Hi, we need our own arc welding robot arm. The buyers build welding cells and special machines and fit the robot into them, about 2,000 a year. It has six axes, a hollow wrist, a pedestal, a wire feeder and a MIG torch. Reach is 1440 mm to the wrist centre and payload is 6 kg, with its weight up to 80 mm ahead of the tool flange and 50 mm off its axis. Work lies on tables about 600 mm high, on both sides, so it must swing at least 300°. The three big axes should reach 180°/s. Repeatability is ±0.1 mm at the wire. It welds at 350 A half of the time, in spatter and dust, and no welding current may stray through the arm. Nothing may drop when the power goes. A welder must be able to change the torch lead without opening the arm.

Some things are fixed. The supply is three-phase 200 V, 1.5 kVA. Some customers bolt the arm to their own frames: four M16 on a 260 mm square, with a 16 mm and a 12 mm pin 132 mm ahead of the centre and 100 mm to either side. The tool flange has a 62 mm pilot, eight M4 on a 56 mm circle, a 4 mm pin and a 50 mm bore, which must stay clear right through to behind the elbow for customers' own hoses. The pedestal goes on four M16 floor anchors. Everything together must stay under 260 kg, for the cell builders' lifting gear.

Build cost should be around 12,000 euros with feeder and torch, without the control cabinet. We have turning, milling, grinding, sheet metal, welding and paint in house, and the usual foundries, forges, moulders, extruders, gear cutters, heat treaters and rubber firms nearby.

---

Reach comes first. I put the L axis 155 mm ahead of the S axis and 450 above the mounting face, the lower arm at 614 between axes, and the wrist centre 640 along and 200 above the U axis. Stretched, that is 155 + 614 + √(640² + 200²) = 1439.5 mm, which is 1440 to the nearest millimetre.

The table sets the pedestal's height. The wire's tip lies 453 mm from the wrist centre, so with the torch over a 600 mm table the wrist works at roughly 900 to 1050 mm. A 550 mm pedestal puts the L axis at 1000, where the reach is longest.

**What the shoulder has to lift**

L decides the size of everything above it. With the arm stretched level, I estimate 599 N m from weights and levers, still to be tested. A 1300 W servo gives 8.3 N m × 121 × 0.8 = 803 N m through a 121:1 cycloidal reducer, which is itself rated at 600. The next smaller motor, at 5.4 N m, would give 523 and fail. So L is full, and nothing can be added at the elbow.

That makes two layout choices expensive, and I take both knowingly. The U motor could sit at the shoulder and drive through a parallel link. On the elbow its 6 kg cost L 6 × 9.81 × 0.614 = 36 N m, but the link would add bearings and limit how far the arm folds back. The 7.2 kg feeder could stand on the turret. Above the elbow it costs about 61 N m, but the torch lead is then only about 1.25 m long, and the wire isn't pushed up the whole arm.

Lower arm, elbow, forearm and wrist are therefore A356 aluminium, and so is the turret, to spare total mass. Iron with the same walls would weigh 2.7 times as much. At 2,000 a year I have them gravity die cast, the hollow ones round sand cores, which gives closed box sections; pressure die casting would destroy such cores. In its middle the lower arm is a box of about 118 × 84 mm round a room of 100 × 68. L's peak of 1500 N m bends it at about 15 MPa, so stiffness sizes it. The base loads no drive, so it is sand-cast iron, cheap and stiff. The larger covers are open shells and are pressure die cast in A380.

S has an 850 W servo, a 32:102 spur pair and a 31.54:1 cycloidal reducer: 5.4 × 100.5 × 0.8 = 434 N m, rated at 430. U has 450 W and 101:1, for 230 N m against an estimated 195 from weight.

**Keeping the middle open**

The 50 mm bore rules out a motor on the R axis. The R motor sits 71.5 mm below it and drives a 55:88 spur pair, then a hollow 50:1 strain wave set round a ground steel tube. The order matters. The pair has 0.12 mm of play at 44 mm radius. As the last stage it would move the wire 0.12 / 44 × 453 = 1.2 mm; ahead of the reducer it moves it 0.025.

B and T have 100 W servos lying crosswise in the forearm's root, above the passage, with a belt in each prong of the fork. B ends in an 80:1 strain wave reducer. T needs a corner, so a 50:1 unit drives a pair of mitre gears, and the second gear turns the hollow flange. The payload asks 6 × 9.81 × √(0.18² + 0.05²) = 11 N m of B, which gives 20, and 2.9 of T, which gives 12.

The mitre pair's 0.03 mm of play is not divided by anything. I lean the torch so that the wire's tip falls within 1 mm of the T axis, where this play hardly moves it. A customer's tool 100 mm off the axis would see 0.03 / 42 × 100 = 0.07 mm.

The cost aim decides the gear teeth. Case hardening would mean grinding every flank. Instead the six made gears are 42CrMo4 tempered to 30 HRC and finish-cut in that state. I estimate at most 590 MPa on the flanks, of 720 allowed. On these gears only the pinions' seal tracks are hardened. Motors, reducers, bearings, feeder and torch are bought.

**Cables that turn with the arm**

The main harness passes S as a 620 mm loop in the base, on a moulded pan. A short mast on the turret turns its upper end. It then climbs outside the lower arm to the elbow. The wrist harness passes R as a coil of about four turns round the hollow spindle. The torch lead could go through the 50 mm bore, but then changing it means threading it through the wrist. I hang it outside in a free loop. It plugs in at the feeder and comes off together with the torch, which is clamped in its holder. At half duty 350 A heats like 350 × √0.5 = 247 A, and the 50 mm² lead bears 285.

An 8 mm phenolic disc parts the torch mount from the flange, and a 10 mm phenolic plate carries the feeder. Screws through both stand in insulating bushes.

**Stops and the floor**

Beyond the software limits, S and L each have a soft S355 dog of 22 mm in a rubber sleeve. At this thickness S355 yields at 345 MPa, so the dog gives way at 22³ / 6 × 345 = 612 N m, so in a runaway the dog bends and limits the blow. The blow can reach about 50 kN at 141 mm on L, or 7 kN m. On anchors 484 mm apart both ways, the worst corner then pulls 7 / 0.684 = 10 kN. The pedestal is laser-cut S235 plate, welded, with its top faced afterwards. Its 6 mm walls weigh 39 kg; cast iron walls of 8 mm would weigh 48 and need a pattern.

**Assembly and service**

The arm is built on an open stand from the S reducer upward, then set on the pedestal whole. The elbow and wrist are bench assemblies. The wrist hangs between the prongs on two sleeves pushed in from the sides. Once cover and belt are off, the T reducer and its mitre gear come out as one cartridge after six screws, so that the shim can be changed. The wrist harness is the awkward one: it is drawn in from the forearm, and turning R winds its coil.

**Check against the brief**

- Reach: met, 1439.5 mm.
- Payload of 6 kg: met by calculation on U, R, B and T; with B at 90° R sees the same 11 N m as B, and gives 40. On L to be tested, since the 1 N m in hand is less than the estimate's error; above 600, weight must come off beyond the shoulder.
- Swing: met by the axis, 340°; missed by the supply conduit, which bends too tightly at the ends until its loop is longer.
- Speed: met, 230, 200 and 230°/s. The motors' top speeds allow 268, 223 and 267, but only for moments and with less torque.
- Repeatability: to be tested. At full stretch the S spur pair alone takes 0.12 / 76.5 / 31.54 × 1893 = 0.09 mm, or ±0.05.
- Holding without power: met. Every axis motor has a spring brake; L's holds 19 × 121 = 2300 N m against 599, U's 808 against 195, B's 40 and R's 104 against 11, T's 25 against 2.9.
- Supply: the motors are for 200 V. Together they are rated at 3.2 kW, so whether the average stays within 1.5 kVA is to be tested; if not, the controller must cap what the axes draw together.
- Welding current: met for the lead. Torch and power pin are 350 A types; their maker must confirm half duty. Insulation is to be tested.
- Lead change without opening the arm: met.
- Tables at 600 mm: met, with the wrist at 900 to 1050 mm and the L axis at 1000.
- Spatter and dust: to be tested.
- Foot and flange: met, with four 18 mm holes on a 260 mm square and pin holes of 16 and 12 mm, 132 ahead and 100 to either side; on the flange a 62 mm pilot, eight M4 on 56 mm and a 4 mm pin hole. Floor anchors: met, by four 18 mm holes in the pedestal's foot. Clear bore: met, at 50 mm, for a customer's own tool; missed while the torch is fitted, as its mount closes the bore's front end. The mount must become an open ring. Its screws are still to be worked out: ordinary M4 heads are 7 mm wide, and on the 56 mm circle they would stand 28 − 3.5 = 24.5 mm from the axis, 0.5 inside the bore. Such a ring is wider and heavier, but with the torch I estimate 3 kg, and L's sum already has 6 there.
- Mass: met by calculation. The budget is 223 kg; my sum of the pieces is nearer 237 of the 260 allowed, to be weighed once the longer conduit, U's dogs and the open mount are in.
- Cost: not costed. Bought units, castings and our own hours must be priced against the 12,000 euros before release.

Weak spots: the torch lead is a wear part. At the ends of R and T together I estimate that it flexes as on 38 mm, where 60 is usual, and twists about 200° each way. As it carries 350 A, the controller limits R and T together so that it keeps to 60, which costs some poses; how far the two may turn together is to be measured on the first arm. The supply conduit bends on about 45 mm at the ends of S, where 80 is usual. Its loop round the pedestal must be longer, by a length still to be worked out. The wrist harness flexes as on 26 to 30 mm at the ends of R, where 30 is the usual least. It must be led in wider bends, or R must turn less; which of them is to be settled before release. With T near 0° or 180° the torch can meet the forearm near the ends of B's swing, so programs turn T aside, and the controller refuses the poses in which they meet. The U buffers take a slow overrun but not a runaway. U needs steel dogs that bend, as S and L have, sized for its own runaway; L is full, so their weight must be saved elsewhere above the shoulder. After a runaway on S or L the dog is renewed and the castings and reducer bolts are inspected; whether the base's deck bears the 7 kN m is to be tested.

**Live leads, a runaway elbow and a closed bore**

The controller's two limits have no shape in the model, but no arm goes out before they are set. The model that follows doesn't yet have the conduit's longer loop, U's dogs or the open mount. The loop and the dogs hold up its release, because each guards people near the arm; the open mount holds it up too, because customers' hoses need the bore. The wrist harness's bends and the cost must be settled before release as well.

design.py (build123d, millimetres) builds the pieces and their assembly, and ends with product, the parts list, where each made piece names the folder of its shop programs. Its other words: bodies: what moves as one, the first standing still; joins: how the copies of a body hold; joints: a tree, each at 0 in the pose drawn; couples: gears, screws, belts and cables; order: each copy with the way it comes from, and how far; show: about six seconds of the product at work; stands: false if it is held, hung or bolted down; mounted: what a wall, door or bench holds; yearly: how many are made in a year; spec: the ratings, loads, sizes and flows of such a product; drives: what moves each axis; tools: tool points with their payload; harnesses: wires and cables with their ends, holds and runs, cut to length; tolerances: datums, sizes and fits that matter, by piece. Part 1 of 6:

FILE: design.py
"""Six-axis arc welding arm of 1440 mm reach with a hollow wrist, on its pedestal, with wire feeder and MIG torch."""

import functools
import math
from collections import namedtuple

from build123d import *


UP, DOWN, FRONT, REAR, LEFT, RIGHT = (0, 0, 1), (0, 0, -1), (1, 0, 0), (-1, 0, 0), (0, 1, 0), (0, -1, 0)

# Holes start at the points "at" and go in against "out"; seat is a counterbore (diameter, height) above them.
Holes = namedtuple("Holes", "name out at d depth tapped blind seat", defaults=(False, False, None))
# A stepped bore: (diameter, depth from its mouth), ..., with a lead-in at each of the diameters under "fits".
Bore = namedtuple("Bore", "name out at steps fits", defaults=((),))
# A round piece along z: from "start", each (diameter, z) of outside and inside holds up to that z.
Round = namedtuple("Round", "start outside inside")
Ring = namedtuple("Ring", "bore outside width")
Gear = namedtuple("Gear", "module teeth start end")
Key = namedtuple("Key", "width length floor at")  # its seat's floor from the axis, and its places along it
Groove = namedtuple("Groove", "d start end")


def polar(radius, angle, centre=(0, 0)):
    return centre[0] + radius * math.cos(math.radians(angle)), centre[1] + radius * math.sin(math.radians(angle))


def circle_of(count, diameter, start=0, centre=(0, 0)):
    return [polar(diameter / 2, start + 360 * k / count, centre) for k in range(count)]


def corners(length, width, centre=(0, 0)):
    return [(centre[0] + u * length / 2, centre[1] + v * width / 2) for u, v in ((1, -1), (1, 1), (-1, 1), (-1, -1))]


def oblong(x0, x1, y0, y1, r):
    """An outline is a list of circles (x, y, radius), anticlockwise, joined by tangents; a negative radius is hollow."""
    return [(x1 - r, y0 + r, r), (x1 - r, y1 - r, r), (x0 + r, y1 - r, r), (x0 + r, y0 + r, r)]


def at_x(x, points):
    return [(x, y, z) for y, z in points]


def at_y(y, points):
    return [(x, y, z) for x, z in points]


def at_z(z, points):
    return [(x, y, z) for x, y in points]


# ---------------------------------------------------------------- axes
L_OUT, L_UP = 155, 450  # L axis from the S axis and the mounting face
ARM = 614  # L to U
R_UP = 200  # U to the R line
FORE = 640  # along the R line to the wrist centre
FLANGE = 100  # wrist centre to the tool flange
PASSAGE = 50  # clear bore through elbow, forearm and wrist
POSE = {"S": 0, "L": 24, "U": -31, "R": 0, "B": -15, "T": 0}
# The torch stands 185 off the T axis. In the plane of B it would meet the forearm near the ends of B's swing, so T turns it aside first.
TORCH_ASIDE = -90
RANGE = {"S": (-170, 170), "L": (-90, 155), "U": (-85, 150), "R": (-150, 150), "B": (-135, 90), "T": (-210, 210)}
SPEED = {"S": 230, "L": 200, "U": 230, "R": 430, "B": 430, "T": 630}

# ---------------------------------------------------------------- shop sizes
DRAFT, SHUT_OFF = 2, 5  # of walls; of faces on which the halves of a die shut
LEAD_IN = 0.5
SLIP = 0.04  # clearance of a spigot, off the shaft
PRESS = 0.06  # interference of a pressed seat, on the shaft
SEAT = 0.01  # k5 bearing seat; twice as much is m5
H7 = 0.02  # seats over 100 lie in the middle of H7; they are milled round to a probed size, not bored
H6 = 0.01  # the spigots of motors and reducers lie in the middle of h6
NIP = 0.2  # gap beside a ring that clamps a bearing
SEAL_T, SEAL_SQUEEZE = 8, 1.4  # the rubber seals of the cable entries, squeezed by 11 to 18 per cent
SHIM = 0.3  # chosen from 0.1 to 0.5 at assembly
GAS_THREAD = 16.662  # G 3/8
PITCH = {3: 0.5, 4: 0.7, 5: 0.8, 6: 1, 8: 1.25, 10: 1.5, 12: 1.75, 16: 2, GAS_THREAD: 1.337}
CLEAR = {3: 3.4, 4: 4.5, 5: 5.5, 6: 6.6, 8: 9, 10: 11, 12: 13.5, 16: 18}
CLINCH = {5: Ring(6.4, 8.7, 2), 6: Ring(8.7, 11, 4)}  # self-clinching nuts: hole in the sheet, body, height


def milled(d):
    return d + H7 * (d > 100)


def taper(height, draft=DRAFT):
    return height * math.tan(math.radians(draft))


def head_rooms(out, places, depth=6):
    """Hidden recesses in which the heads of a fixture's screws lie under the face that is milled"""
    return Holes("head rooms", out, places, 14, depth, blind=True)


def fixture_holes(out, places, depth, sunk=6):
    return [head_rooms(out, places, sunk), Holes("fixture holes", out, places, CLEAR[5], depth)]


# ---------------------------------------------------------------- bought units
Servo = namedtuple("Servo", "flange pilot pilot_h pcd screw stator brake encoder shaft shoulder shaft_l plugs")
S_SERVO = Servo(130, 110, 5, 145, 8, 95, 30, 28, 22, 6, 40, ("M23 6", "M12 8"))
L_SERVO = S_SERVO._replace(stator=110)
U_SERVO = S_SERVO._replace(stator=80, plugs=("M17 6", "M12 8"))
R_SERVO = Servo(60, 50, 3, 70, 5, 66, 28, 22, 14, 3, 23, ("M12 power 6", "M8 8"))
WRIST_SERVO = Servo(40, 30, 2.5, 46, 4, 58, 28, 22, 8, 12, 19.5, ("Micro-Fit 2x3", "DF11 2x4"))
Cycloid = namedtuple("Cycloid", "ratio flange body carrier length case_pcd case_screw out_pcd out_screw out_count")
L_GEAR = Cycloid(121, 180, 152, 124, 69, 166, 8, 98, 10, 12)
U_GEAR = Cycloid(101, 133, 110, 88, 65, 122, 5, 68, 8, 9)
S_GEAR = Cycloid(31.54, 222, 182, 150, 68, 204, 10, 118, 10, 9)
CASE_SEAT, CASE_FLANGE, CASE_SCREWS = 14, 20, 16  # L and U reducers: flange behind the centre plane, its thickness
S_FLANGE, S_HOLLOW, S_WHEEL_PCD = 22, 57, 76
R_RATIO, B_RATIO, T_RATIO = 50, 80, 50
R_WAVE, R_WAVE_AT, R_WAVE_PCD, R_CUP_END, R_CUP_PCD = Ring(102, 135, 13), 61, 120, 88, 67  # hollow strain wave set: its circular spline and its cup
WAVE_BODY, WAVE_FLANGE, WAVE_FLANGE_T, WAVE_PCD, WAVE_DEPTH = 66, 84, 6, 76, 14
PIN_PRESS = 0.02  # of a diamond pin's shank, r6 in H7
WAVE_BOLTS, WAVE_DOWELS = circle_of(8, 38, 22.5), circle_of(2, 38, 90)
WAVE_BEARING = Ring(50, 61, 5)  # crossed rollers round the output hub of the T reducer
R_BEARING, R_TAIL_BEARING = Ring(100, 140, 16), Ring(60, 78, 10)
B_BEARING, T_BEARING = Ring(90, 106, 8), Ring(80, 96, 8)
BEARING_6803, BEARING_6902, BEARING_6711 = Ring(17, 26, 5), Ring(15, 28, 7), Ring(55, 68, 7)
SEAL_20, SEAL_25, SEAL_35 = Ring(20, 26, 4), Ring(25, 35, 6), Ring(35, 52, 7)
SEAL_55, SEAL_64, SEAL_100 = Ring(55, 72, 8), Ring(64, 74, 6), Ring(100, 110, 5)
BELT_PITCH, BELT_W, PULLEY_TEETH, B_BELT, T_BELT = 3, 6, 30, 642, 534
# The S and L stops meet 1 degree past the range. The rubber takes a slow overrun (30 J); in a runaway the soft dog bends at its root, at 610 to 870 N m, and is changed.
# Bent by 50 degrees it has taken 680 J, the stretched arm and its rotor at full speed, with 50 kN at most: 115 MPa on its seat and 140 in the base's rib.
BUFFER, DOG_SPIGOT, DOG_THREAD, DOG_THREAD_L = Ring(22, 38, 20), Ring(0, 32, 50), 12, 18
DOG_REACH, DOG_LEVER, DOG_ROOT, DOG_KEY = 38, 21, 3, 8  # from the seat's mouth to the tip and to the edge of what it strikes; root radius; hexagon socket
# Past each end of U the lower arm's edge meets a crowned buffer, which holds the drive and takes a slow overrun
U_BUFFER, U_BUFFER_CROWN, U_BUFFER_STUD = Ring(0, 40, 15), 40, Ring(0, 8, 10)
BUSH_FLANGE, BUSH_NECK, BUSH_HOLE = Ring(6.4, 14, 3), Ring(6.4, 9, 8), 9.5
WASHER = {4: Ring(4.3, 9, 0.8), 6: Ring(6.4, 12, 1.6), 8: Ring(8.4, 16, 1.6), 16: Ring(17, 30, 3)}  # ISO 7089
CELL_D, CELL_L = 18.5, 50.5  # ER18505

# ---------------------------------------------------------------- base (origin: S axis on the mounting face)
FOOT, FOOT_T, FOOT_HOLES = 300, 18, 260
DRUM_R, DRUM_H, BASE_WALL = 149, 175, 8
BOX_BACK, BOX_W, BOX_H = -255, 226, 135
DECK_UNDER, DECK_TOP = 85, 107  # the deck carries the whole arm's tilting moment
TUBE_SEAT, TUBE_RECESS_D = 95, 80  # the cable tube's collar is sunk into the deck, which leaves the trunk its bend
WINDOW = oblong(-92, 92, 20, 114, 10)
PANEL_SCREWS = [(y, z) for y in (-100, 0, 100) for z in (11, 124)]
S_STOP_R = 196
S_STOP_RIB = oblong(-S_STOP_R - 32, -DRUM_R + 7, -12, 12, 6)
# Zero: a gauge pin goes through both links of S, of L and of U; a gauge with two pins spans R, B and T
S_ZERO, S_GREASE_ANGLE, S_GREASE_WAY = polar(151, 66), 100, 68
S_GREASE_RIB = [(*polar(r, S_GREASE_ANGLE), 10) for r in (88, 135)]  # leaves 5 of iron over the grease way
BASE_BOLTS = Holes("foot bolts", UP, at_z(FOOT_T - 1, corners(FOOT_HOLES, FOOT_HOLES)), CLEAR[16], FOOT_T - 1, seat=(32, 2))
S_CARRIER_BOLTS = Holes("S carrier bolts", DOWN, at_z(DECK_UNDER, circle_of(S_GEAR.out_count, S_GEAR.out_pcd)), CLEAR[10], DECK_TOP - DECK_UNDER)
PANEL_THREADS = Holes("panel threads", REAR, at_x(BOX_BACK, PANEL_SCREWS), 5, 9, True, True)
BASE_DOWELS = [Holes("locating hole", DOWN, [(132, y, 0)], d, FOOT_T) for y, d in ((-100, 16), (100, 12))]
EARTH_BOLT = Holes("earth thread", UP, [(-98, 135, FOOT_T - 1)], 8, FOOT_T - 1, True, seat=(18, 2))  # for the cell's second earth lead
S_GREASE = Holes("S grease inlet", (*polar(1, S_GREASE_ANGLE), 0), at_z(101, [polar(DRUM_R - 1.7, S_GREASE_ANGLE)]), 8, 9, True)  # under the reducer; the outlet is over it
S_GREASE_WAYS = [
    S_GREASE._replace(name="S grease way", d=6, depth=DRUM_R - S_GREASE_WAY, tapped=False, blind=True),
    Holes("S grease way", UP, at_z(DECK_TOP, [polar(S_GREASE_WAY, S_GREASE_ANGLE)]), 4, 6, blind=True),
]
# The cable pan shuts the base from below; the trunk's loop glides on its greased floor, inside its wall, which is low where the trunk comes in
PAN_SEAT, PAN_T, PAN_D, PAN_WALL_R, PAN_TOP, PAN_SILL, PAN_EAR = 6.5, 3, 289, 137, 50, 19, 18
PAN_GATE, PAN_COVE, PAN_SPRUE = (-88, 40), 16, 5
PAN_THREADS = Holes("pan threads", DOWN, at_z(PAN_SEAT, circle_of(4, 289, 45)), 4, 9, True, True)
PAN_BOSS_R, PAN_BOSS_TOP = 9, 22  # over the two rear threads, which lie under the box
PAN_LEDGE_R, PAN_LEDGE_T = 153, 6  # carries the pan's seat across the floor of the box
PAN_CUTS = [Bore("pan recess", DOWN, (0, 0, 0), [(PAN_D + 1, PAN_SEAT)]), *(Bore("recess for an ear", DOWN, (x, y, 0), [(PAN_EAR + 2, PAN_SEAT)]) for x, y, _ in PAN_THREADS.at), PAN_THREADS]
BASE_CUTS = [
    Bore("S carrier seat", UP, (0, 0, DECK_TOP + 3), [(milled(S_GEAR.carrier), 3), (SEAL_55.bore + 1, DECK_TOP + 3 - TUBE_SEAT)], (milled(S_GEAR.carrier), SEAL_55.bore + 1)),
    Bore("bolt face and tube seat", DOWN, (0, 0, DECK_UNDER - 2), [(142, 2), (TUBE_RECESS_D, TUBE_SEAT - DECK_UNDER + 2)]),
    Holes("S zero locating hole", UP, at_z(DRUM_H - 2, [S_ZERO]), 6, 14, blind=True),
    BASE_BOLTS, S_CARRIER_BOLTS, PANEL_THREADS, *BASE_DOWELS, EARTH_BOLT, S_GREASE, *S_GREASE_WAYS, *PAN_CUTS,
]

# ---------------------------------------------------------------- turret (origin as the base)
HUB_RIGHT, HUB_LEFT = -42, 24  # faces of the L and U hubs
L_AXIS, L_HUB_R = (L_OUT, L_UP), 98
DISC_UNDER, DISC_TOP, DOME_TOP, TURRET_PAD = 177, 196, 224, 228
S_SEAT = 160  # on the reducer's flange
SUMP_R, SUMP_UNDER = 134, 170  # the floor under the S pinion
S_WHEEL, S_PINION = Gear(1.5, 102, 179, 193), Gear(1.5, 32, 178, 195)
S_MOTOR_ANGLE = 163
S_MOTOR = polar(S_WHEEL.module * (S_WHEEL.teeth + S_PINION.teeth) / 2, S_MOTOR_ANGLE)
DISC = [(182, 0, 44), (186, 34, 38), (0, 0, 160), (-148, 84, 22), (-132, 0, 42), (0, 0, 160)]
DOME = [(170, 0, 30), (172, 24, 26), (0, 0, 120), (-148, 84, 17), (-130, 0, 39), (0, 0, 120)]
# The cheek: z, rear, front, right, left, radius at the right
CHEEK = [(190, 40, 221, -122, 58, 44), (228, 46, 228, -94, 62, 40), (266, 50, 233, -66, 68, 30), (304, 54, 238, -48, 74, 17), (342, 58, 242, -40, 78, 10)]
CHEEK_NECK = [(380, 60, 246, -39, 21, 10), (L_UP, 61, 249, -39, 21, 10)]
CHEEK_POCKET = oblong(68, 214, 236, 334, 22)
CHEEK_ROOM = [(210, -88), (236, -74), (266, -54), (304, -36), (332, -30)]  # z, right side
NECK_ROOM = [(80, 322, 8), (222, 322, 8), (228, 368, 6), (*L_AXIS, -99), (80, 368, 6)]
GREASE_ROOM = [(150, 16, 24), (0, 0, 108), (-146, 82, 8), (-130, 0, 28), (0, 0, 108)]
TRUNK_SEAL_D, TRUNK_SEAL_Z = 61, DOME_TOP - SEAL_T  # shuts the cable tube from above, and turns with trunk and mast
TRAY_SCREWS = [(-40, -76), (-74, -66), (-108, -50)]
S_CASE_THREADS = Holes("S case threads", DOWN, at_z(S_SEAT, circle_of(8, S_GEAR.case_pcd, S_MOTOR_ANGLE + 22.5)), 10, 21, True, True)
S_MOTOR_THREADS = Holes("S motor threads", UP, at_z(TURRET_PAD, circle_of(4, S_SERVO.pcd, 45, S_MOTOR)), 8, 16, True, True)
TRAY_THREADS = Holes("tray threads", UP, at_z(TURRET_PAD, TRAY_SCREWS), 6, 12, True, True)
S_VENT = Holes("S grease outlet", UP, [(10, 92, DOME_TOP - 1.5)], 6, 22, True)
L_STOP_R, L_STOP_ANGLE, L_ZERO = 141, 121, polar(108, 96)  # on the lower arm
SWITCH_THREADS = Holes("limit switch threads", RIGHT, at_y(-38.5, [(216, 348), (222, 368)]), 6, 12, True, seat=(12, 3))


def dog_cuts(at, out, blind):
    """The spigot seat and the thread of a stop dog"""
    floor = tuple(Vector(at) - Vector(out) * DOG_SPIGOT.width)
    return [Bore("stop dog seat", out, at, [(DOG_SPIGOT.outside, DOG_SPIGOT.width)], (DOG_SPIGOT.outside,)), Holes("stop dog thread", out, [floor], DOG_THREAD, DOG_THREAD_L + 3, True, blind)]


def stop_pad(travel):
    """A wedge on the turret's neck that stands square to the buffer when L has gone so far"""
    angle, way = L_STOP_ANGLE - travel, -math.copysign(1, travel)
    return [(*polar(across + BUFFER.outside / 2, angle + way * 90, polar(L_STOP_R + along, angle, L_AXIS)), 4) for along, across in ((-33, 3.5), (12, 3.5), (12, 64))][::int(way)]


def hub_cuts(axis, gear, centre):
    """The seats of a cycloidal reducer from the right and of its motor from the left"""
    (x, z), depth, body, pilot = centre, -HUB_RIGHT, milled(gear.body), milled(S_SERVO.pilot)
    return [
        Bore(f"{axis} reducer seat", RIGHT, (x, HUB_RIGHT, z), [(gear.flange + 3, depth - CASE_SEAT), (body, depth + 1), (gear.body - 16, depth + 8), (SEAL_35.outside, depth + 16), (38, depth + 19)], (body, SEAL_35.outside, 38)),
        Bore(f"{axis} motor seat", LEFT, (x, HUB_LEFT, z), [(pilot, 6)], (pilot,)),
        Holes(f"{axis} case threads", RIGHT, at_y(-CASE_SEAT, circle_of(CASE_SCREWS, gear.case_pcd, 180 / CASE_SCREWS, centre)), gear.case_screw, 17, True, True),
        Holes(f"{axis} motor threads", LEFT, at_y(HUB_LEFT, circle_of(4, S_SERVO.pcd, 45, centre)), 8, 15, True, True),
    ]


L_HUB_CUTS = *_, L_CASE_THREADS, L_MOTOR_THREADS = hub_cuts("L", L_GEAR, L_AXIS)
L_GREASE = Holes("L grease inlet", REAR, [(L_OUT - L_HUB_R, 4, L_UP)], 6, 31, True)
TURRET_FIXTURE = Holes("fixture holes", DOWN, at_z(DISC_UNDER, [polar(151, angle) for angle in (44, 118, 236)]), CLEAR[6], 40)
S_DOG_CUTS = dog_cuts((S_STOP_R, 0, DISC_UNDER), DOWN, False)
TRUNK_SEAL_SEAT = Bore("trunk seal seat", UP, (0, 0, TURRET_PAD), [(TRUNK_SEAL_D, TURRET_PAD - TRUNK_SEAL_Z)])
TURRET_CUTS = [
    Bore("S reducer seat", DOWN, (0, 0, S_SEAT), [(milled(S_GEAR.body), 16), (164, 38), (SEAL_55.outside, 47), (S_HOLLOW, 68)], (milled(S_GEAR.body), SEAL_55.outside)),
    Bore("S motor seat", UP, (*S_MOTOR, TURRET_PAD), [(milled(S_SERVO.pilot), 6), (SEAL_55.outside, 17), (58, 52)], (milled(S_SERVO.pilot), SEAL_55.outside)),
    TRUNK_SEAL_SEAT, *L_HUB_CUTS, S_CASE_THREADS, S_MOTOR_THREADS, TRAY_THREADS, S_VENT, *S_DOG_CUTS, L_GREASE, SWITCH_THREADS, TURRET_FIXTURE,
    Holes("S zero locating hole", DOWN, at_z(DISC_UNDER, [S_ZERO]), 6, 31),
    Holes("L zero locating hole", RIGHT, [(L_OUT + L_ZERO[0], -39, L_UP + L_ZERO[1])], 6, 39),
]

# ---------------------------------------------------------------- lower arm (origin: L axis, z along the arm)
ARM_OUTLINE = [(0, 0, 93), (130, 215, -150), (380, 320, -402), (0, ARM, 74), (300, 310, 442)]
ARM_SKIRT, ARM_INNER, ARM_PARTING, ARM_OUTER, ARM_EDGE = -44, -58, -92, -142, 10
ARM_FRONT_OFF, ARM_FRONT_ANGLE = ARM_OUTLINE[3][2], -30  # the straight front edge under the U hub: how far from the axis it lies, and where it faces
ARM_L_FACE, ARM_U_FACE = -116, -106
# The arm seen from the front: its outer face runs down to both hubs
ARM_SIDE = [(-30, -130, 4), (-30, ARM + 110, 4), (ARM_U_FACE + 4, ARM + 110, 4), (ARM_U_FACE - 60, 488, -60), (ARM_OUTER + 60, 396, 60), (ARM_OUTER + 90, 160, 90), (ARM_L_FACE - 90, 50, -90), (ARM_L_FACE + 4, -130, 4)]
# The hollow: z, rear, front, outer side
ARM_ROOM = [(100, -98, 8, -112), (160, -112, -22, -130), (240, -126, -30, -134), (320, -131, -31, -134), (390, -124, -26, -132), (450, -109, -11, -110), (500, -92, 8, -97), (540, -76, 22, -96)]
HUB_ROOMS = [([(-78, 4, 6), (0, 0, -66), (52, 54, 6), (-6, 116, 8), (-88, 116, 8)], -76, -106), ([(-66, 528, 8), (6, 528, 8), (32, 566, 5), (0, ARM, -50), (-58, 600, 5)], -72, -94)]
HUB_RINGS = [oblong(64, 82, -105, -77, 4), oblong(48, 63, -93, -73, 4)]
ARM_WALL = 8
# The core runs out through the rim of each hub to a print, where it is held, vented and emptied; cup plugs shut these holes
CORE_PLUG, CORE_NECK = Ring(18, 20, 6), 17  # DIN 443
CORE_HOLES = [Holes("core plug seat", out, [(0, y, z)], CORE_PLUG.outside, 13.5) for out, y, z in ((DOWN, -91, -93), (UP, -83, ARM + 74))]
ARM_PORTS, ARM_PORT_D = [(-77, 222), (-74, 402)], 58
ARM_PAD = -54  # pad of the zero mark
USER_PAD = (-76, 267)
L_STOP = polar(L_STOP_R, L_STOP_ANGLE)
DISH_DEPTH = 22
ARM_VENTS = [Holes("grease outlet", RIGHT, [(0, face + DISH_DEPTH, z)], 6, -face - DISH_DEPTH - gear.length, True) for face, z, gear in ((ARM_L_FACE, 0, L_GEAR), (ARM_U_FACE, ARM, U_GEAR))]  # behind each reducer
ZERO_PAD = [(-36, 455, 10), (-13, 516, 10), (-38, 527, 10), (-65, 468, 10)]
ZERO_PLATE, ZERO_ANGLE = (-46, 470), 66
MARK_ANGLE = 252
MARK = polar(93, MARK_ANGLE)  # from the U axis: with U at 0 the gauge pin goes through the elbow's lug, between the fork's prongs, into the arm's pad
ARM_U_ZERO = Holes("U zero locating hole", LEFT, [(MARK[0], ARM_PAD, ARM + MARK[1])], 6, 8, blind=True)
CLAMP_PAD, CLAMP_X, CLAMP_Z, CLAMP_REAR = -144, -64, 282, -38
# The harness clamp's foot, from the middle of its channel; its front flank carries on the arm's front
CLAMP_FOOT = [(31, -46, 10), (30, 34, 10), (CLAMP_REAR + 12, 32, 12), (CLAMP_REAR + 12, -40, 12)]
CLAMP_SCREWS = [(28, 24), (-27, -24)]
L_CARRIER_BOLTS = Holes("L carrier bolts", RIGHT, at_y(-L_GEAR.length - 24, circle_of(L_GEAR.out_count, L_GEAR.out_pcd)), CLEAR[10], 24, seat=(18, 30))
U_CARRIER_BOLTS = Holes("U carrier bolts", RIGHT, at_y(-U_GEAR.length - 22, circle_of(U_GEAR.out_count, U_GEAR.out_pcd, 0, (0, ARM))), CLEAR[8], 22, seat=(15, 20))
CLAMP_THREADS = Holes("clamp threads", RIGHT, [(CLAMP_X + x, CLAMP_PAD, CLAMP_Z + z) for x, z in CLAMP_SCREWS], 5, 14, True)
ZERO_THREADS = Holes("zero plate threads", LEFT, at_y(ARM_PAD, circle_of(2, 12, ZERO_ANGLE, ZERO_PLATE)), 4, 13, True)
ARM_HEAD_ROOMS = head_rooms(LEFT, [(x, -gear.length, z) for gear, bolts in ((L_GEAR, L_CARRIER_BOLTS), (U_GEAR, U_CARRIER_BOLTS)) for x, _, z in bolts.at[::3]])
L_DOG_CUTS = dog_cuts(*at_y(ARM_SKIRT, [L_STOP]), LEFT, True)
ARM_CUTS = [
    *(Bore(f"{axis} carrier seat", LEFT, (0, ARM_SKIRT, z), [(g.body + 4, g.length + ARM_SKIRT - 3.5), (milled(g.carrier), g.length + ARM_SKIRT)], (milled(g.carrier),)) for axis, g, z in (("L", L_GEAR, 0), ("U", U_GEAR, ARM))),
    *L_DOG_CUTS, ARM_U_ZERO,
    L_CARRIER_BOLTS, U_CARRIER_BOLTS, CLAMP_THREADS, ZERO_THREADS, *ARM_VENTS, *CORE_HOLES,
    Holes("L zero locating hole", LEFT, at_y(ARM_INNER, [L_ZERO]), 6, 5, blind=True),
    Holes("user threads", LEFT, at_y(ARM_INNER, corners(56, 20, USER_PAD) + corners(80, 42, USER_PAD) + [(-104, 296), (-43, 189)]), 8, 11, True),
    Holes("limit switch threads", LEFT, at_y(ARM_PAD, [(-27, 492), (-49, 502), (-30, 468), (-58, 481)]), 5, 13, True),
]

# ---------------------------------------------------------------- elbow housing (origin: U axis, x along the forearm)
U_HUB_R, BARREL_R = 80, 85
BARREL_REAR, BARREL_FRONT = 95, 288
R_AXIS = (0, R_UP)
WEB = [(0, 0, U_HUB_R - 3), (262, 148, 16), (240, 190, 16), (116, 190, 16), (86, 86, -14)]
WEB_ANGLE = 45
# The web's thickness along its slope: it swells from the hub to the barrel
WEB_SECTION = [(-110, HUB_RIGHT + 8, 5), (130, HUB_RIGHT - 297, -300), (340, -54, 5), (340, 56, 5), (115, HUB_LEFT + 297, -300), (-110, HUB_LEFT - 8, 5)]
WEB_ROOM = [(88, -6, 7), (222, 116, 8), (222, 144, 8), (118, 148, 9), (86, 86, -23), (74, 56, 6), (0, 0, -80)]
BOX_FACE = -111
CABLE_BOX = [(182, 137, 30), (210, 176, 30), (205, 228, 30), (174, 256, 30), (110, 274, 12), (110, 119, 12)]
CABLE_BOX_ROOT = [(205, 147, 40), (234, 184, 46), (230, 216, 46), (204, 246, 40), (110, 274, 12), (110, 119, 12)]
SHOULDER = [(0, 1), (-25, 0.99), (-48, 0.95), (-68, 0.84), (-85, 0.62), (-99, 0.31), (BOX_FACE, 0)]  # y, and how far it has swollen there from the cover's face to its root
SHOULDER_ROOM = [(200, 149, 26), (228, 172, 20), (228, 230, 20), (198, 250, 26), (122, 262, 14), (122, 137, 14)]
CABLE_WINDOW = [(176, 142, 16), (204, 178, 16), (194, 226, 16), (174, 250, 16), (126, 252, 14), (126, 140, 14)]
CABLE_COVER_SCREWS = [(124, 277), (172, 277), (226, 233), (168, 116)]
PLATE_SCREWS = [(105, 254), (222, 166)]  # under the cover
PORT, PORT_FACE, PORT_R = (110, 46), 34, 35
PORT_PCD = 59
MARK_SPAN, MARK_FACE, MARK_BACK = 32, 10, -38
GLAND, GLAND_HOLE = (70, 138), 28
FEEDER_PAD, FEEDER_SCREWS = 292, corners(70, 50, (170, 0))
R_BEARING_AT, TAIL_AT, FLOAT = 262, 100, 0.3  # the tail bearing's outer ring floats so far each way
LINER, LINER_RIM = Ring(123.6, 127.6, 72), Ring(127.6, 131.6, 2)  # round the wrist harness's coil; its rim is captive behind the R bearing
GATE_ROOM = 1  # round the liner's rim, for what is left of its gate
R_RING_THREADS = Holes("bearing ring threads", FRONT, at_x(R_BEARING_AT + R_BEARING.width - NIP, circle_of(8, 150, 22.5, R_AXIS)), 4, 12, True, True)
R_CASE_SCREWS, R_CASE_SPIGOT = circle_of(8, R_WAVE_PCD, 22.5, R_AXIS), 90
R_CASE_THREADS = Holes("gear case threads", REAR, at_x(BARREL_REAR, R_CASE_SCREWS), 5, 14, True)
CABLE_COVER_THREADS = Holes("cable cover threads", RIGHT, at_y(BOX_FACE, CABLE_COVER_SCREWS), 5, 12, True, True)
PLATE_THREADS = Holes("cable plate threads", RIGHT, at_y(BOX_FACE, PLATE_SCREWS), 4, 10, True, True)
PORT_THREADS = Holes("round cover threads", LEFT, at_y(PORT_FACE, circle_of(4, PORT_PCD, 45, PORT)), 4, 9, True, True)
FEEDER_THREADS = Holes("feeder threads", UP, at_z(FEEDER_PAD, FEEDER_SCREWS), 8, 22, True)
MARK_THREADS = Holes("zero fork threads", LEFT, at_y(MARK_FACE, circle_of(2, MARK_SPAN, MARK_ANGLE + 90, MARK)), 4, 9, True, True)
U_HUB_CUTS = *_, U_CASE_THREADS, U_MOTOR_THREADS = hub_cuts("U", U_GEAR, (0, 0))
U_GREASE = Holes("U grease inlet", REAR, [(-U_HUB_R, 4, 0)], 6, 34, True)
USER_CUT, USER_SCREWS, GAS_CUT = 20.4, 22, 17
USER_OUTLET, GAS_OUTLET = (132, -76, 109), (168, -72, 109)
OUTLET_THREADS = Holes("user socket threads", DOWN, at_z(USER_OUTLET[2], corners(USER_SCREWS, USER_SCREWS, USER_OUTLET)), 3, 7, True, True)
# The buffer for the lower end of U stands on a lug between web and shoulder, square to the arm's front edge 1.5 degrees past the range
U_STOP_Y, U_STOP_LEVER, U_STOP_ANGLE = -82, 48, ARM_FRONT_ANGLE - RANGE["U"][0] + 1.5
U_STOP = polar(U_STOP_LEVER, U_STOP_ANGLE - 90, polar(ARM_FRONT_OFF - taper(U_STOP_Y - ARM_PARTING) + U_BUFFER.width, U_STOP_ANGLE))
U_LUG = [*((*polar(3, U_STOP_ANGLE, polar(U_BUFFER.outside / 2, U_STOP_ANGLE + turn, U_STOP)), 3) for turn in (90, -90)), (104, 120, 6), (86, 100, -12)]  # at the buffer's level
U_LUG_END = U_STOP_Y - U_BUFFER.outside / 2 - 2
U_LUG_THREAD = Holes("buffer thread", tuple(Vector(*at_y(-taper(1), [polar(-1, U_STOP_ANGLE)])).normalized()), at_y(U_STOP_Y, [U_STOP]), U_BUFFER_STUD.outside, U_BUFFER_STUD.width + 2, True, True)
ELBOW_FIXTURE = fixture_holes(REAR, at_x(BARREL_REAR, circle_of(4, 114, 45, R_AXIS)), 16)  # under the gear case
ELBOW_CUTS = [
    Bore("user socket seat", DOWN, (*USER_OUTLET[:2], USER_OUTLET[2] - 6), [(42, 6), (USER_CUT, 24)]),
    Holes("gas union thread", DOWN, [GAS_OUTLET], GAS_THREAD, 24, True, seat=(26, 6)), OUTLET_THREADS,
    Bore("R bearing seat", FRONT, (BARREL_FRONT, *R_AXIS), [(160, 10 + NIP), (milled(R_BEARING.outside), BARREL_FRONT - R_BEARING_AT),
                                                            (LINER_RIM.outside + 2 * GATE_ROOM, BARREL_FRONT - R_BEARING_AT + NIP + LINER_RIM.width), (LINER.outside + 2 * NIP, 42)], (milled(R_BEARING.outside),)),
    Bore("gear case seat", REAR, (BARREL_REAR, *R_AXIS), [(R_CASE_SPIGOT, 14)], (R_CASE_SPIGOT,)),
    *U_HUB_CUTS, R_RING_THREADS, R_CASE_THREADS, CABLE_COVER_THREADS, PLATE_THREADS, PORT_THREADS, FEEDER_THREADS, MARK_THREADS, U_GREASE, U_LUG_THREAD,
    Holes("U zero locating hole", LEFT, at_y(MARK_FACE, [MARK]), ARM_U_ZERO.d, MARK_FACE - MARK_BACK),
    Holes("R zero locating hole", DOWN, [(R_BEARING_AT + 8, 0, R_UP - BARREL_R)], 4, 7, blind=True),
    Bore("grommet hole", REAR, (BARREL_REAR, *GLAND), [(GLAND_HOLE, 16)]),
]

# ---------------------------------------------------------------- forearm (origin: wrist centre)
FORE_SEAM, FORE_ROOT = -350, -336
FORE_SEAT = R_BEARING_AT + R_BEARING.width - FORE
FORE_OUTLINE = [(8, 0, 63), (-200, -296, 400), (-320, 76, 28), (-320, 12, 28), (-230, -416, -400)]
FORE_SIDE, FORK_GAP, WRIST_GAP, WRIST_SWEEP, FORK_START, ARCH = 70, 45, 61, 116, -180, 26
MOTOR_ROOM = oblong(FORE_ROOT, -190, 31, 84, 6)
FORE_POCKET = oblong(-176, -124, 2, 80, 12)
MOTOR_Y, BELT_Y = 60, 80
SLEEVE_SEAT, SLEEVE_PCD = 93, 100
B_SPAN, T_SPAN = ((belt - PULLEY_TEETH * BELT_PITCH) / 2 for belt in (B_BELT, T_BELT))
B_BELT_ANGLE, T_BELT_ANGLE = 167, 164
B_MOTOR, T_MOTOR = polar(B_SPAN, B_BELT_ANGLE), polar(T_SPAN, T_BELT_ANGLE)
MOUNT_PLATE = oblong(-22, 22, -44, 34, 4)
MOUNT_RECESS = oblong(-25, 25, -45, 35, 5)
MOUNT_SCREWS = [(0, 28.5), (-12, -38.5), (12, -38.5)]
COVER_DEPTH, COVER_WALL, COVER_SEAT = 19, 3, 4
COVER_SCREWS = [(61, 0), (-55, 69), (-115, 85), (-172, 93), (-320, 94), (-320, -6), (-237, -6), (-142, -16), (-67, -36)]
R_BOLTS, R_DOWEL, R_WIRE_WAY, WIRE_WAY_D = circle_of(6, 82, 30), polar(41, 240), polar(40, 64), 14
FORE_BOLTS = Holes("root bolts", FRONT, at_x(FORE_ROOT, R_BOLTS), CLEAR[6], 24)
MOUNT_THREADS = [Holes("motor mount threads", out, at_y(out[1] * MOTOR_Y, [(x + u, z + v) for u, v in MOUNT_SCREWS]), 4, 9, True, True) for out, (x, z) in ((LEFT, B_MOTOR), (RIGHT, T_MOTOR))]
SLEEVE_THREADS = [Holes("sleeve threads", out, at_y(out[1] * FORE_SIDE, circle_of(6, SLEEVE_PCD, 30)), 3, 11, True) for out in (LEFT, RIGHT)]
COVER_THREADS = [Holes("cover threads", out, at_y(out[1] * FORE_SIDE, COVER_SCREWS), 4, 11, True, True) for out in (LEFT, RIGHT)]
FORE_FIXTURE = [holes for out in (LEFT, RIGHT) for holes in fixture_holes(out, at_y(out[1] * FORE_SIDE, [(-304, 90.5), (-184.5, 80), (-184.5, 38)]), FORE_SIDE + 1, 16)]  # under the covers
FORE_CUTS = [
    Bore("hub seat and passage", REAR, (FORE_SEAT, 0, 0), [(R_BEARING.bore, 3 + NIP), (PASSAGE, 32)], (R_BEARING.bore,)),
    *(Bore("sleeve seat", out, (0, out[1] * FORE_SIDE, 0), [(SLEEVE_SEAT, 12)], (SLEEVE_SEAT,)) for out in (LEFT, RIGHT)),
    FORE_BOLTS, *MOUNT_THREADS, *SLEEVE_THREADS, *COVER_THREADS,
    Holes("wire way", REAR, at_x(FORE_SEAT + 3, [R_WIRE_WAY]), WIRE_WAY_D, 30, blind=True),
    Holes("dowel hole", REAR, at_x(FORE_SEAT + 3, [R_DOWEL]), 5, 10, blind=True),
    Holes("R zero locating hole", DOWN, [(FORE_SEAM + 5, 0, 1 - BARREL_R)], 4, 7, blind=True),
    Holes("B zero locating hole", UP, [(8, FORE_SIDE - 4.5, 63.2)], 4, 7, blind=True),
    Holes("driver way", FRONT, [(FORK_START + 2, *R_BOLTS[1])], 12, 14),
]

# ---------------------------------------------------------------- wrist body (origin: wrist centre, x along the T axis)
EAR_R, EAR_INNER, EAR_OUTER = 57, 27, 59.5
WRIST_BACK, WRIST_FACE, WRIST_CAP_FACE, WRIST_DRUM_R = 21, 78, 92, 52
WRIST_LUGS = corners(88, 92)
GEAR_CASE = [(44, -46, 8), (0, 0, EAR_OUTER), (44, 46, 8), (0, 62, 10), (-44, 46, 8), (0, 0, EAR_OUTER), (-44, -46, 8), (0, -62, 10)]
EAR_SEAT, MITRE_ROOM = 49.5, (64, 92, 35)  # bearing shoulder; the groove in which the mitre gear runs
WRIST_THREADS = Holes("cap threads", FRONT, at_x(WRIST_FACE, WRIST_LUGS), 4, 8, True, True)
T_GREASE, T_VENT = (Holes("T grease port", (0, *polar(1, angle)), at_x(67, [polar(aside, angle - 90, polar(69.1, angle))]), 6, 9, True, True) for angle, aside in ((72.5, 12), (107.5, 0)))
T_GREASE_WAYS = [Holes("T grease way", port.out, port.at, 2.5, 28) for port in (T_GREASE, T_VENT)]
T_DRAIN = Holes("T grease outlet", REAR, [(WRIST_BACK, 0, -43.5)], 6, 12, True, True)
WRIST_PAD, WRIST_PAD_Z = oblong(54, WRIST_FACE + 8, 40, EAR_OUTER + 7, 4), (-41, 53)  # on the left side; a recess parts it in two
WRIST_RECESS, RECESS_FLOOR = oblong(EAR_R + 1, WRIST_FACE + 12, -18, 34, 6), EAR_OUTER - 1.5
WRIST_PAD_THREADS = Holes("user threads", LEFT, at_y(EAR_OUTER, corners(11, 8, (66, 43.5))), 3, 5, True, True)
WRIST_BOSS, WRIST_BOSS_END = oblong(64, WRIST_FACE + 4, -8, 8, 7), -82
B_SEAT = B_BEARING.outside - PRESS / 2  # N7
B_FACE = MOTOR_Y - WAVE_DEPTH  # the B reducer's hub is piloted, dowelled and screwed here
B_DOWEL = Holes("B output dowel hole", LEFT, at_y(B_FACE, WAVE_DOWELS[:1]), 4, 8, blind=True)  # the pilot centres the flexspline and a diamond pin clocks it
B_VENT = Holes("B grease outlet", REAR, [(-EAR_R, 41, 0)], 6, 24, True, True)
WRIST_CUTS = [
    Bore("T bearing seat", FRONT, (WRIST_FACE, 0, 0), [(T_BEARING.outside, 9), (90, 43.5), (SEAL_64.outside, 54), (PASSAGE + 2, 60)], (T_BEARING.outside, SEAL_64.outside)),
    Bore("left bearing seat", LEFT, (0, EAR_OUTER, 0), [(B_SEAT, 10), (100, 11), (70, 12), (WAVE_BEARING.bore, EAR_OUTER - B_FACE), (24, 14.5)], (B_SEAT, WAVE_BEARING.bore)),
    Bore("right bearing seat", RIGHT, (0, -EAR_OUTER, 0), [(B_SEAT, 10), (100, 11), (92, 20.5)], (B_SEAT,)),
    Holes("B output threads", LEFT, at_y(B_FACE, WAVE_BOLTS), 5, 10, True, True), B_DOWEL,
    Holes("grease way", LEFT, [(-31, B_FACE + 1.5, 0)], 4, 6, blind=True), B_VENT,
    WRIST_THREADS, WRIST_PAD_THREADS, T_GREASE, T_VENT, *T_GREASE_WAYS, T_DRAIN,
    Holes("B zero locating hole", UP, [(8, 38, EAR_R - 0.5)], 4, 7, blind=True),
]

# ---------------------------------------------------------------- covers of the cable ways
PLATE_T = 3
SPOUT_ANGLE, SPOUT = 56, (58, 99)
CABLE_COVER = [*((x, z, r + 1) for x, z, r in CABLE_BOX[:4]), (112, 269, 18), (82, 165, 21), (114, 127, 21)]
CABLE_COVER_TOP = [(152, 158, 22), (178, 186, 22), (176, 224, 22), (152, 254, 22), (116, 262, 14), (92, 170, 14), (114, 148, 14)]
CABLE_COVER_DEPTH, SPOUT_DEPTH = 57, 53
SLEEVE_D = 36  # the grey harness sleeve
SPOUT_ROOM = SLEEVE_D + 14, SPOUT_DEPTH - 4
SPOUT_SEAL_AT, SPOUT_SEAL_FOOT, SPOUT_SEAL_GRIP, SPOUT_SEAL_EYE = 25, 30, 0.4, 20  # from the spout's mouth; width of its foot; how tight this is in its slot; height of its hole
HOOD, HOOD_H = [(-22, -186, 12), (-22, -100, 12), (-128, -100, 22), (-94, -147, 50)], 51
HOOD_SLOPE = 8  # down to the rear, where the lower arm comes over it
HOOD_SCREWS = [(-21, -112), (-139, -100), (-119, -169)]
# The trough under the tray draws the hood's block in toward the turret's rim
TROUGH_FLOOR, TROUGH_UNDER, TROUGH_WALL = [(-28, -166, 12), (-28, -104, 12), (-120, -102, 20), (-86, -128, 44)], 180, 3
TROUGH_GAP = [(131, TURRET_PAD), (162, DISC_TOP - 2), (163.5, TROUGH_UNDER)]  # radius and z of its side toward the turret
TROUGH_THREADS = Holes("tray threads", UP, at_z(TURRET_PAD, [(-132, -150), (-66, -184)]), 4, 9, True, True)

# ---------------------------------------------------------------- R gear case: the spur pair comes first, so the strain wave reducer divides its play by 50
R_WHEEL, R_PINION = Gear(1, 88, 42.5, 53), Gear(1, 55, 42, 54.5)
R_MOTOR = (0, R_UP - R_WHEEL.module * (R_WHEEL.teeth + R_PINION.teeth) / 2)
R_CASE = [(*R_MOTOR, 42), (*R_AXIS, 78)]
R_LID, R_CASE_REAR, R_LOBE_END, R_CASE_END = 31, 41, 68, 119
R_LID_SCREWS = [polar(73, a, R_AXIS) for a in (-45, 0, 45, 90, 135, 180, 225)] + [polar(37, 270, R_MOTOR)]
R_LID_DOWELS = Holes("dowel holes", REAR, at_x(R_CASE_REAR, [polar(73, a, R_AXIS) for a in (22.5, 157.5)]), 5, 10, blind=True)
R_LID_THREADS = Holes("lid threads", REAR, at_x(R_CASE_REAR, R_LID_SCREWS), 4, 12, True, True)
R_LID_RELIEF, RELIEF_DEPTH, RELIEF_SCREW = oblong(-96, -56, 130, 210, 10), 6, 5  # the lower arm comes in here at the end of U; which of the screws lies in it
# The buffer for the upper end of U stands on an ear of the lid, and meets the arm's rear edge half a degree past the range
R_LID_EAR = (U_STOP_Y, 236)
R_LID_OUTLINE = [*R_CASE, (*R_LID_EAR, U_BUFFER.outside / 2 + 1), (-89, 198, -10), R_CASE[1]]
R_EAR_THREAD = Holes("buffer thread", REAR, at_x(R_LID, [R_LID_EAR]), U_BUFFER_STUD.outside, R_CASE_REAR - R_LID, True)
R_GREASE = Holes("R grease inlet", REAR, at_x(R_LID, [polar(54, 150, R_AXIS)]), 6, R_CASE_REAR - R_LID, True)
R_VENT = Holes("R grease outlet", UP, [(81, 0, R_UP + 76.5)], 6, 24, True)
R_CASE_BOLTS = Holes("through bolts", FRONT, R_CASE_THREADS.at, CLEAR[5], BARREL_REAR - R_WAVE_AT - R_WAVE.width)
R_CASE_HEAD_ROOMS = head_rooms(FRONT, R_CASE_BOLTS.at[::2])
R_CASE_CUTS = [
    Bore("reducer, bearing and seal seats", REAR, (R_CASE_REAR, *R_AXIS), [(d, x - R_CASE_REAR) for d, x in (
        (R_WAVE.outside + 1.5, R_WAVE_AT), (milled(R_WAVE.outside), R_WAVE_AT + R_WAVE.width), (R_WAVE.bore + 6, R_CUP_END - 2),
        (R_TAIL_BEARING.outside, TAIL_AT + R_TAIL_BEARING.width + FLOAT), (SEAL_64.outside, R_CASE_END - 2), (SEAL_64.bore + 2, R_CASE_END))], (milled(R_WAVE.outside), R_TAIL_BEARING.outside, SEAL_64.outside)),
    R_LID_THREADS, R_LID_DOWELS, R_VENT,
]
R_MOTOR_THREADS = Holes("motor threads", REAR, at_x(R_LID, circle_of(4, R_SERVO.pcd, 45, R_MOTOR)), R_SERVO.screw, R_CASE_REAR - R_LID, True)
R_LID_HOLES = Holes("lid screws", FRONT, R_LID_THREADS.at, CLEAR[4], R_CASE_REAR - R_LID)
R_LID_CUTS = [
    Bore("seal seat", FRONT, (R_CASE_REAR, *R_AXIS), [(SEAL_55.outside, SEAL_55.width), (SEAL_55.bore + 3, R_CASE_REAR - R_LID)], (SEAL_55.outside,)),
    Bore("motor seat", REAR, (R_LID, *R_MOTOR), [(R_SERVO.pilot, 3.2), (SEAL_25.outside, R_CASE_REAR - R_LID)], (R_SERVO.pilot, SEAL_25.outside)),
    Holes("dowel holes", FRONT, R_LID_DOWELS.at, 5, R_CASE_REAR - R_LID), R_MOTOR_THREADS, R_GREASE, R_EAR_THREAD,
]

# ---------------------------------------------------------------- turned pieces; z is measured as on the link that carries them
CABLE_TUBE = Round(TUBE_SEAT - 3, [(62, TUBE_SEAT), (SEAL_55.bore + 1 + PRESS, DECK_TOP), (SEAL_55.bore, TRUNK_SEAL_Z - 4)], [(49, TRUNK_SEAL_Z - 4)])
S_WHEEL_BLANK = Round(S_WHEEL.start, [(S_WHEEL.module * (S_WHEEL.teeth + 2), S_WHEEL.end)], [(62, S_WHEEL.end)])
S_WHEEL_HOLES = Holes("screw holes", UP, at_z(S_WHEEL.start + 8, circle_of(6, S_WHEEL_PCD)), CLEAR[5], 8, seat=(10, 6))
S_PINION_SEAT = TURRET_PAD - S_SERVO.shaft_l - 0.5
S_PINION_WASHER = Ring(8.4, 30, 3)  # shuts the keyway, which would lead grease past the seal
S_PINION_BLANK = Round(S_PINION.start, [(S_PINION.module * (S_PINION.teeth + 2), S_PINION.end), (43, 210.5), (SEAL_55.bore, 222)], [(S_PINION_WASHER.outside + 1, S_PINION_SEAT), (S_SERVO.shaft, 222)])
R_WHEEL_SEAT, R_CAM = 45, Ring(68, R_WAVE.bore - 1.2, 10)  # where the wheel's two bearings begin; the wave generator on its hub
R_CAM_AT = R_WAVE_AT + 1
R_CAM_FLAT = (R_CAM.bore / 2 - 1, R_CAM_AT, R_CAM_AT + R_CAM.width)
R_WHEEL_BLANK = Round(R_WHEEL.start, [(R_WHEEL.module * (R_WHEEL.teeth + 2), R_WHEEL.end), (78, R_CAM_AT), (R_CAM.bore + PRESS / 2, R_CAM_AT + R_CAM.width)],
                      [(BEARING_6711.outside, R_WHEEL_SEAT + 2 * BEARING_6711.width), (61, R_CAM_AT + R_CAM.width)])
WHEEL_GROOVE, TUBE_GROOVE = (Groove(d, R_WHEEL_SEAT - 1.3, R_WHEEL_SEAT) for d in (69.2, 53.8))  # for snap rings
R_PINION_BLANK = Round(R_LID + R_SERVO.shoulder, [(SEAL_25.bore, R_PINION.start), (R_PINION.module * (R_PINION.teeth + 2), R_PINION.end)], [(R_SERVO.shaft, R_PINION.end)])
R_FLANGE = Round(R_CUP_END, [(76, TAIL_AT - 1)], [(58, TAIL_AT - 1)])
R_FLANGE_THREADS = Holes("cup threads", DOWN, at_z(R_CUP_END, circle_of(12, R_CUP_PCD, 15)), 4, TAIL_AT - 1 - R_CUP_END, True)
R_HUB = Round(254, [(112, R_BEARING_AT), (R_BEARING.bore - SEAT, 281)], [(58, 281)])
R_HUB_DOWEL = Holes("dowel hole", UP, at_z(281, [R_DOWEL]), 5, 10, blind=True)
R_HUB_HOLES = [Holes("forearm threads", UP, at_z(281, R_BOLTS), 6, 16, True, True), Holes("wire way", UP, at_z(281, [R_WIRE_WAY]), WIRE_WAY_D, 27), R_HUB_DOWEL]
COIL_DRUM = Round(172, [(70, R_HUB.start - 2)], [(62, R_HUB.start - 2)])  # keeps the wrist harness off the steel tube
GUIDE_TUBE = Round(R_LID - 2, [(BEARING_6711.bore + SEAT, R_WHEEL_SEAT + 2 * BEARING_6711.width), (57 - SLIP, R_CUP_END), (58 + PRESS, TAIL_AT - 1), (R_TAIL_BEARING.bore + SEAT, TAIL_AT + R_TAIL_BEARING.width),
                               (SEAL_64.bore, COIL_DRUM.start), (COIL_DRUM.inside[0][0] - 2 * NIP, R_HUB.start), (58 + PRESS, 281)], [(PASSAGE, 281)])
TUBE_KEY = Key(5, 10, 26.5, (93.5, 266))  # DIN 6885
TUBE_WAIST = Groove(57, R_CASE_END + 5, COIL_DRUM.start - 4)
R_RING = Round(278, [(159.7, 284), (141, BARREL_FRONT)], [(128, 280), (114, BARREL_FRONT)])
R_RING_HOLES = Holes("screw holes", UP, at_z(284, circle_of(8, 150, 22.5)), CLEAR[4], 6)
# The B and T cartridges: z runs outward from the seat of the reducer's flange
MITRE_SHIM_AT = EAR_SEAT - MOTOR_Y + B_BEARING.width
SLEEVE = Round(EAR_SEAT - MOTOR_Y, [(B_BEARING.bore - H6, MITRE_SHIM_AT + SHIM), (SLEEVE_SEAT - SLIP, FORE_SIDE - MOTOR_Y + SHIM), (106, 13)], [(WAVE_BODY, 0), (WAVE_FLANGE + 1, 13)])
SLEEVE_HOLES = [
    Holes("screw holes", UP, at_z(13, circle_of(6, SLEEVE_PCD, 30)), CLEAR[3], 3),
    Holes("reducer threads", DOWN, at_z(SLEEVE.start, circle_of(12, WAVE_PCD, 15)), 3, 10.5, True),
    Holes("jacking threads", UP, at_z(13, circle_of(2, SLEEVE_PCD)), 3, 3, True),
]
INPUT_SHAFT = Round(0.5 - WAVE_DEPTH, [(BEARING_6902.bore + SEAT, -7), (19, -6), (25, -4), (22 + PRESS / 2, 1.5), (SEAL_20.bore, 7), (BEARING_6803.bore + SEAT, 11.8), (WRIST_SERVO.shaft - SLIP / 2, WRIST_SERVO.shaft_l)], [])
INPUT_FLATS = [(10.3, -4, 1.5), (3.5, 11.8, WRIST_SERVO.shaft_l)]  # from the axis, from z, to z
INPUT_THREAD = Holes("pulley thread", UP, [(0, 0, WRIST_SERVO.shaft_l)], 4, 9, True, True)
INPUT_HOUSING = Round(WAVE_FLANGE_T - SEAL_20.width, [(31, WAVE_FLANGE_T), (WAVE_FLANGE + 1 - SLIP, 10), (34, 15)], [(SEAL_20.outside, WAVE_FLANGE_T), (23, 7), (BEARING_6803.outside, 15)])
CIRCLIP_GROOVE = Groove(27.2, 12, 13.3)  # DIN 472, bore 26
CIRCLIP_W = 2.8  # the ring's lugs point outward, so the pulley's hub runs free inside it
INPUT_PORT = Holes("grease inlet", UP, [(0, 21.5, 10)], 5, 4, True)
INPUT_HOUSING_HOLES = Holes("screw holes", UP, at_z(10, circle_of(12, WAVE_PCD, 15)), CLEAR[3], 4)
PULLEY_HUB, PULLEY_SEAT = 12, 22.5
BACKLASH, MITRE_BACKLASH = 0.12, 0.03  # of the spur pairs ahead of their reducers; of the mitre pair, as its shim sets it
# No flank is ground, so none is quenched: all teeth take their finishing cut in 42CrMo4 tempered to 30 HRC and stay as true as they are cut
# Both mitre gears are one piece with their hubs; z runs from the cones' apex
MITRE, MITRE_RIM, MITRE_CHAMFER = Gear(2, 42, 36.5, 43.5), 86, 4
MITRE_HEIGHTS = (-1.25, 0, 1.2)  # of a tooth gap's root, pitch cone and mouth, in modules
MITRE_GEAR = Round(MITRE.start, [(MITRE_RIM, 47.5)], [(65, 39.5), (24, B_FACE), (WAVE_BEARING.bore, 47.5)])
MITRE_THREADS = Holes("output threads", UP, at_z(B_FACE, WAVE_BOLTS), 5, B_FACE - 39.5, True)
T_SLEEVE = Round(24.5, [(SEAL_64.bore, MITRE.start), (MITRE_RIM, 69), (T_BEARING.bore + SEAT, 77 - NIP)], [(PASSAGE, 74), (56, 77 - NIP)])
T_WAIST = Groove(64, 47.5, 63)
T_SLEEVE_THREADS = Holes("flange threads", UP, at_z(77 - NIP, circle_of(6, 72, 30)), 4, 8, True, True)
T_SLEEVE_DOWEL = Holes("dowel hole", UP, [(35, 0, 77 - NIP)], 4, 7, blind=True)  # clocks the flange
TOOL_PILOT, TOOL_PCD = 62, 56
TOOL_FLANGE = Round(74.5, [(56 - SLIP, 77), (85, 84), (SEAL_100.bore, 93), (TOOL_PILOT - SLIP, FLANGE)], [(PASSAGE, FLANGE)])
FLANGE_BOLTS = Holes("screw holes", UP, at_z(87, circle_of(6, 72, 30)), CLEAR[4], 10, seat=(8, 6))
TOOL_THREADS = Holes("tool threads", UP, at_z(FLANGE, circle_of(8, TOOL_PCD, 22.5)), 4, 8, True, True)
TOOL_PIN = TOOL_PCD / 2  # below the axis; it clocks the tool
FLANGE_DOWELS = [Holes("tool dowel hole", UP, [(0, TOOL_PIN, FLANGE)], 4, 7, blind=True), T_SLEEVE_DOWEL._replace(out=DOWN, at=[(35, 0, 77)]), Holes("T zero locating hole", UP, [(0, 45, 93)], 4, 6, blind=True)]
CAP_BOLTS = Holes("screw holes", FRONT, at_x(WRIST_CAP_FACE - 4.5, WRIST_LUGS), CLEAR[4], 9.5, seat=(8, 4.5))
CAP_CUTS = [Bore("seal seat", FRONT, (WRIST_CAP_FACE, 0, 0), [(SEAL_100.outside, 5), (103, 9), (91, 15)], (SEAL_100.outside,)), CAP_BOLTS, Holes("T zero locating hole", FRONT, [(WRIST_CAP_FACE, 0, -63)], 4, 7, blind=True)]
STOP_DOG = Round(-DOG_SPIGOT.width - DOG_THREAD_L, [(DOG_THREAD, -DOG_SPIGOT.width), (DOG_SPIGOT.outside - 2 * SLIP, 0), (BUFFER.bore, DOG_REACH)], [])
DOG_RELIEF = Groove(9.4, -DOG_SPIGOT.width - 4, -DOG_SPIGOT.width)  # DIN 76
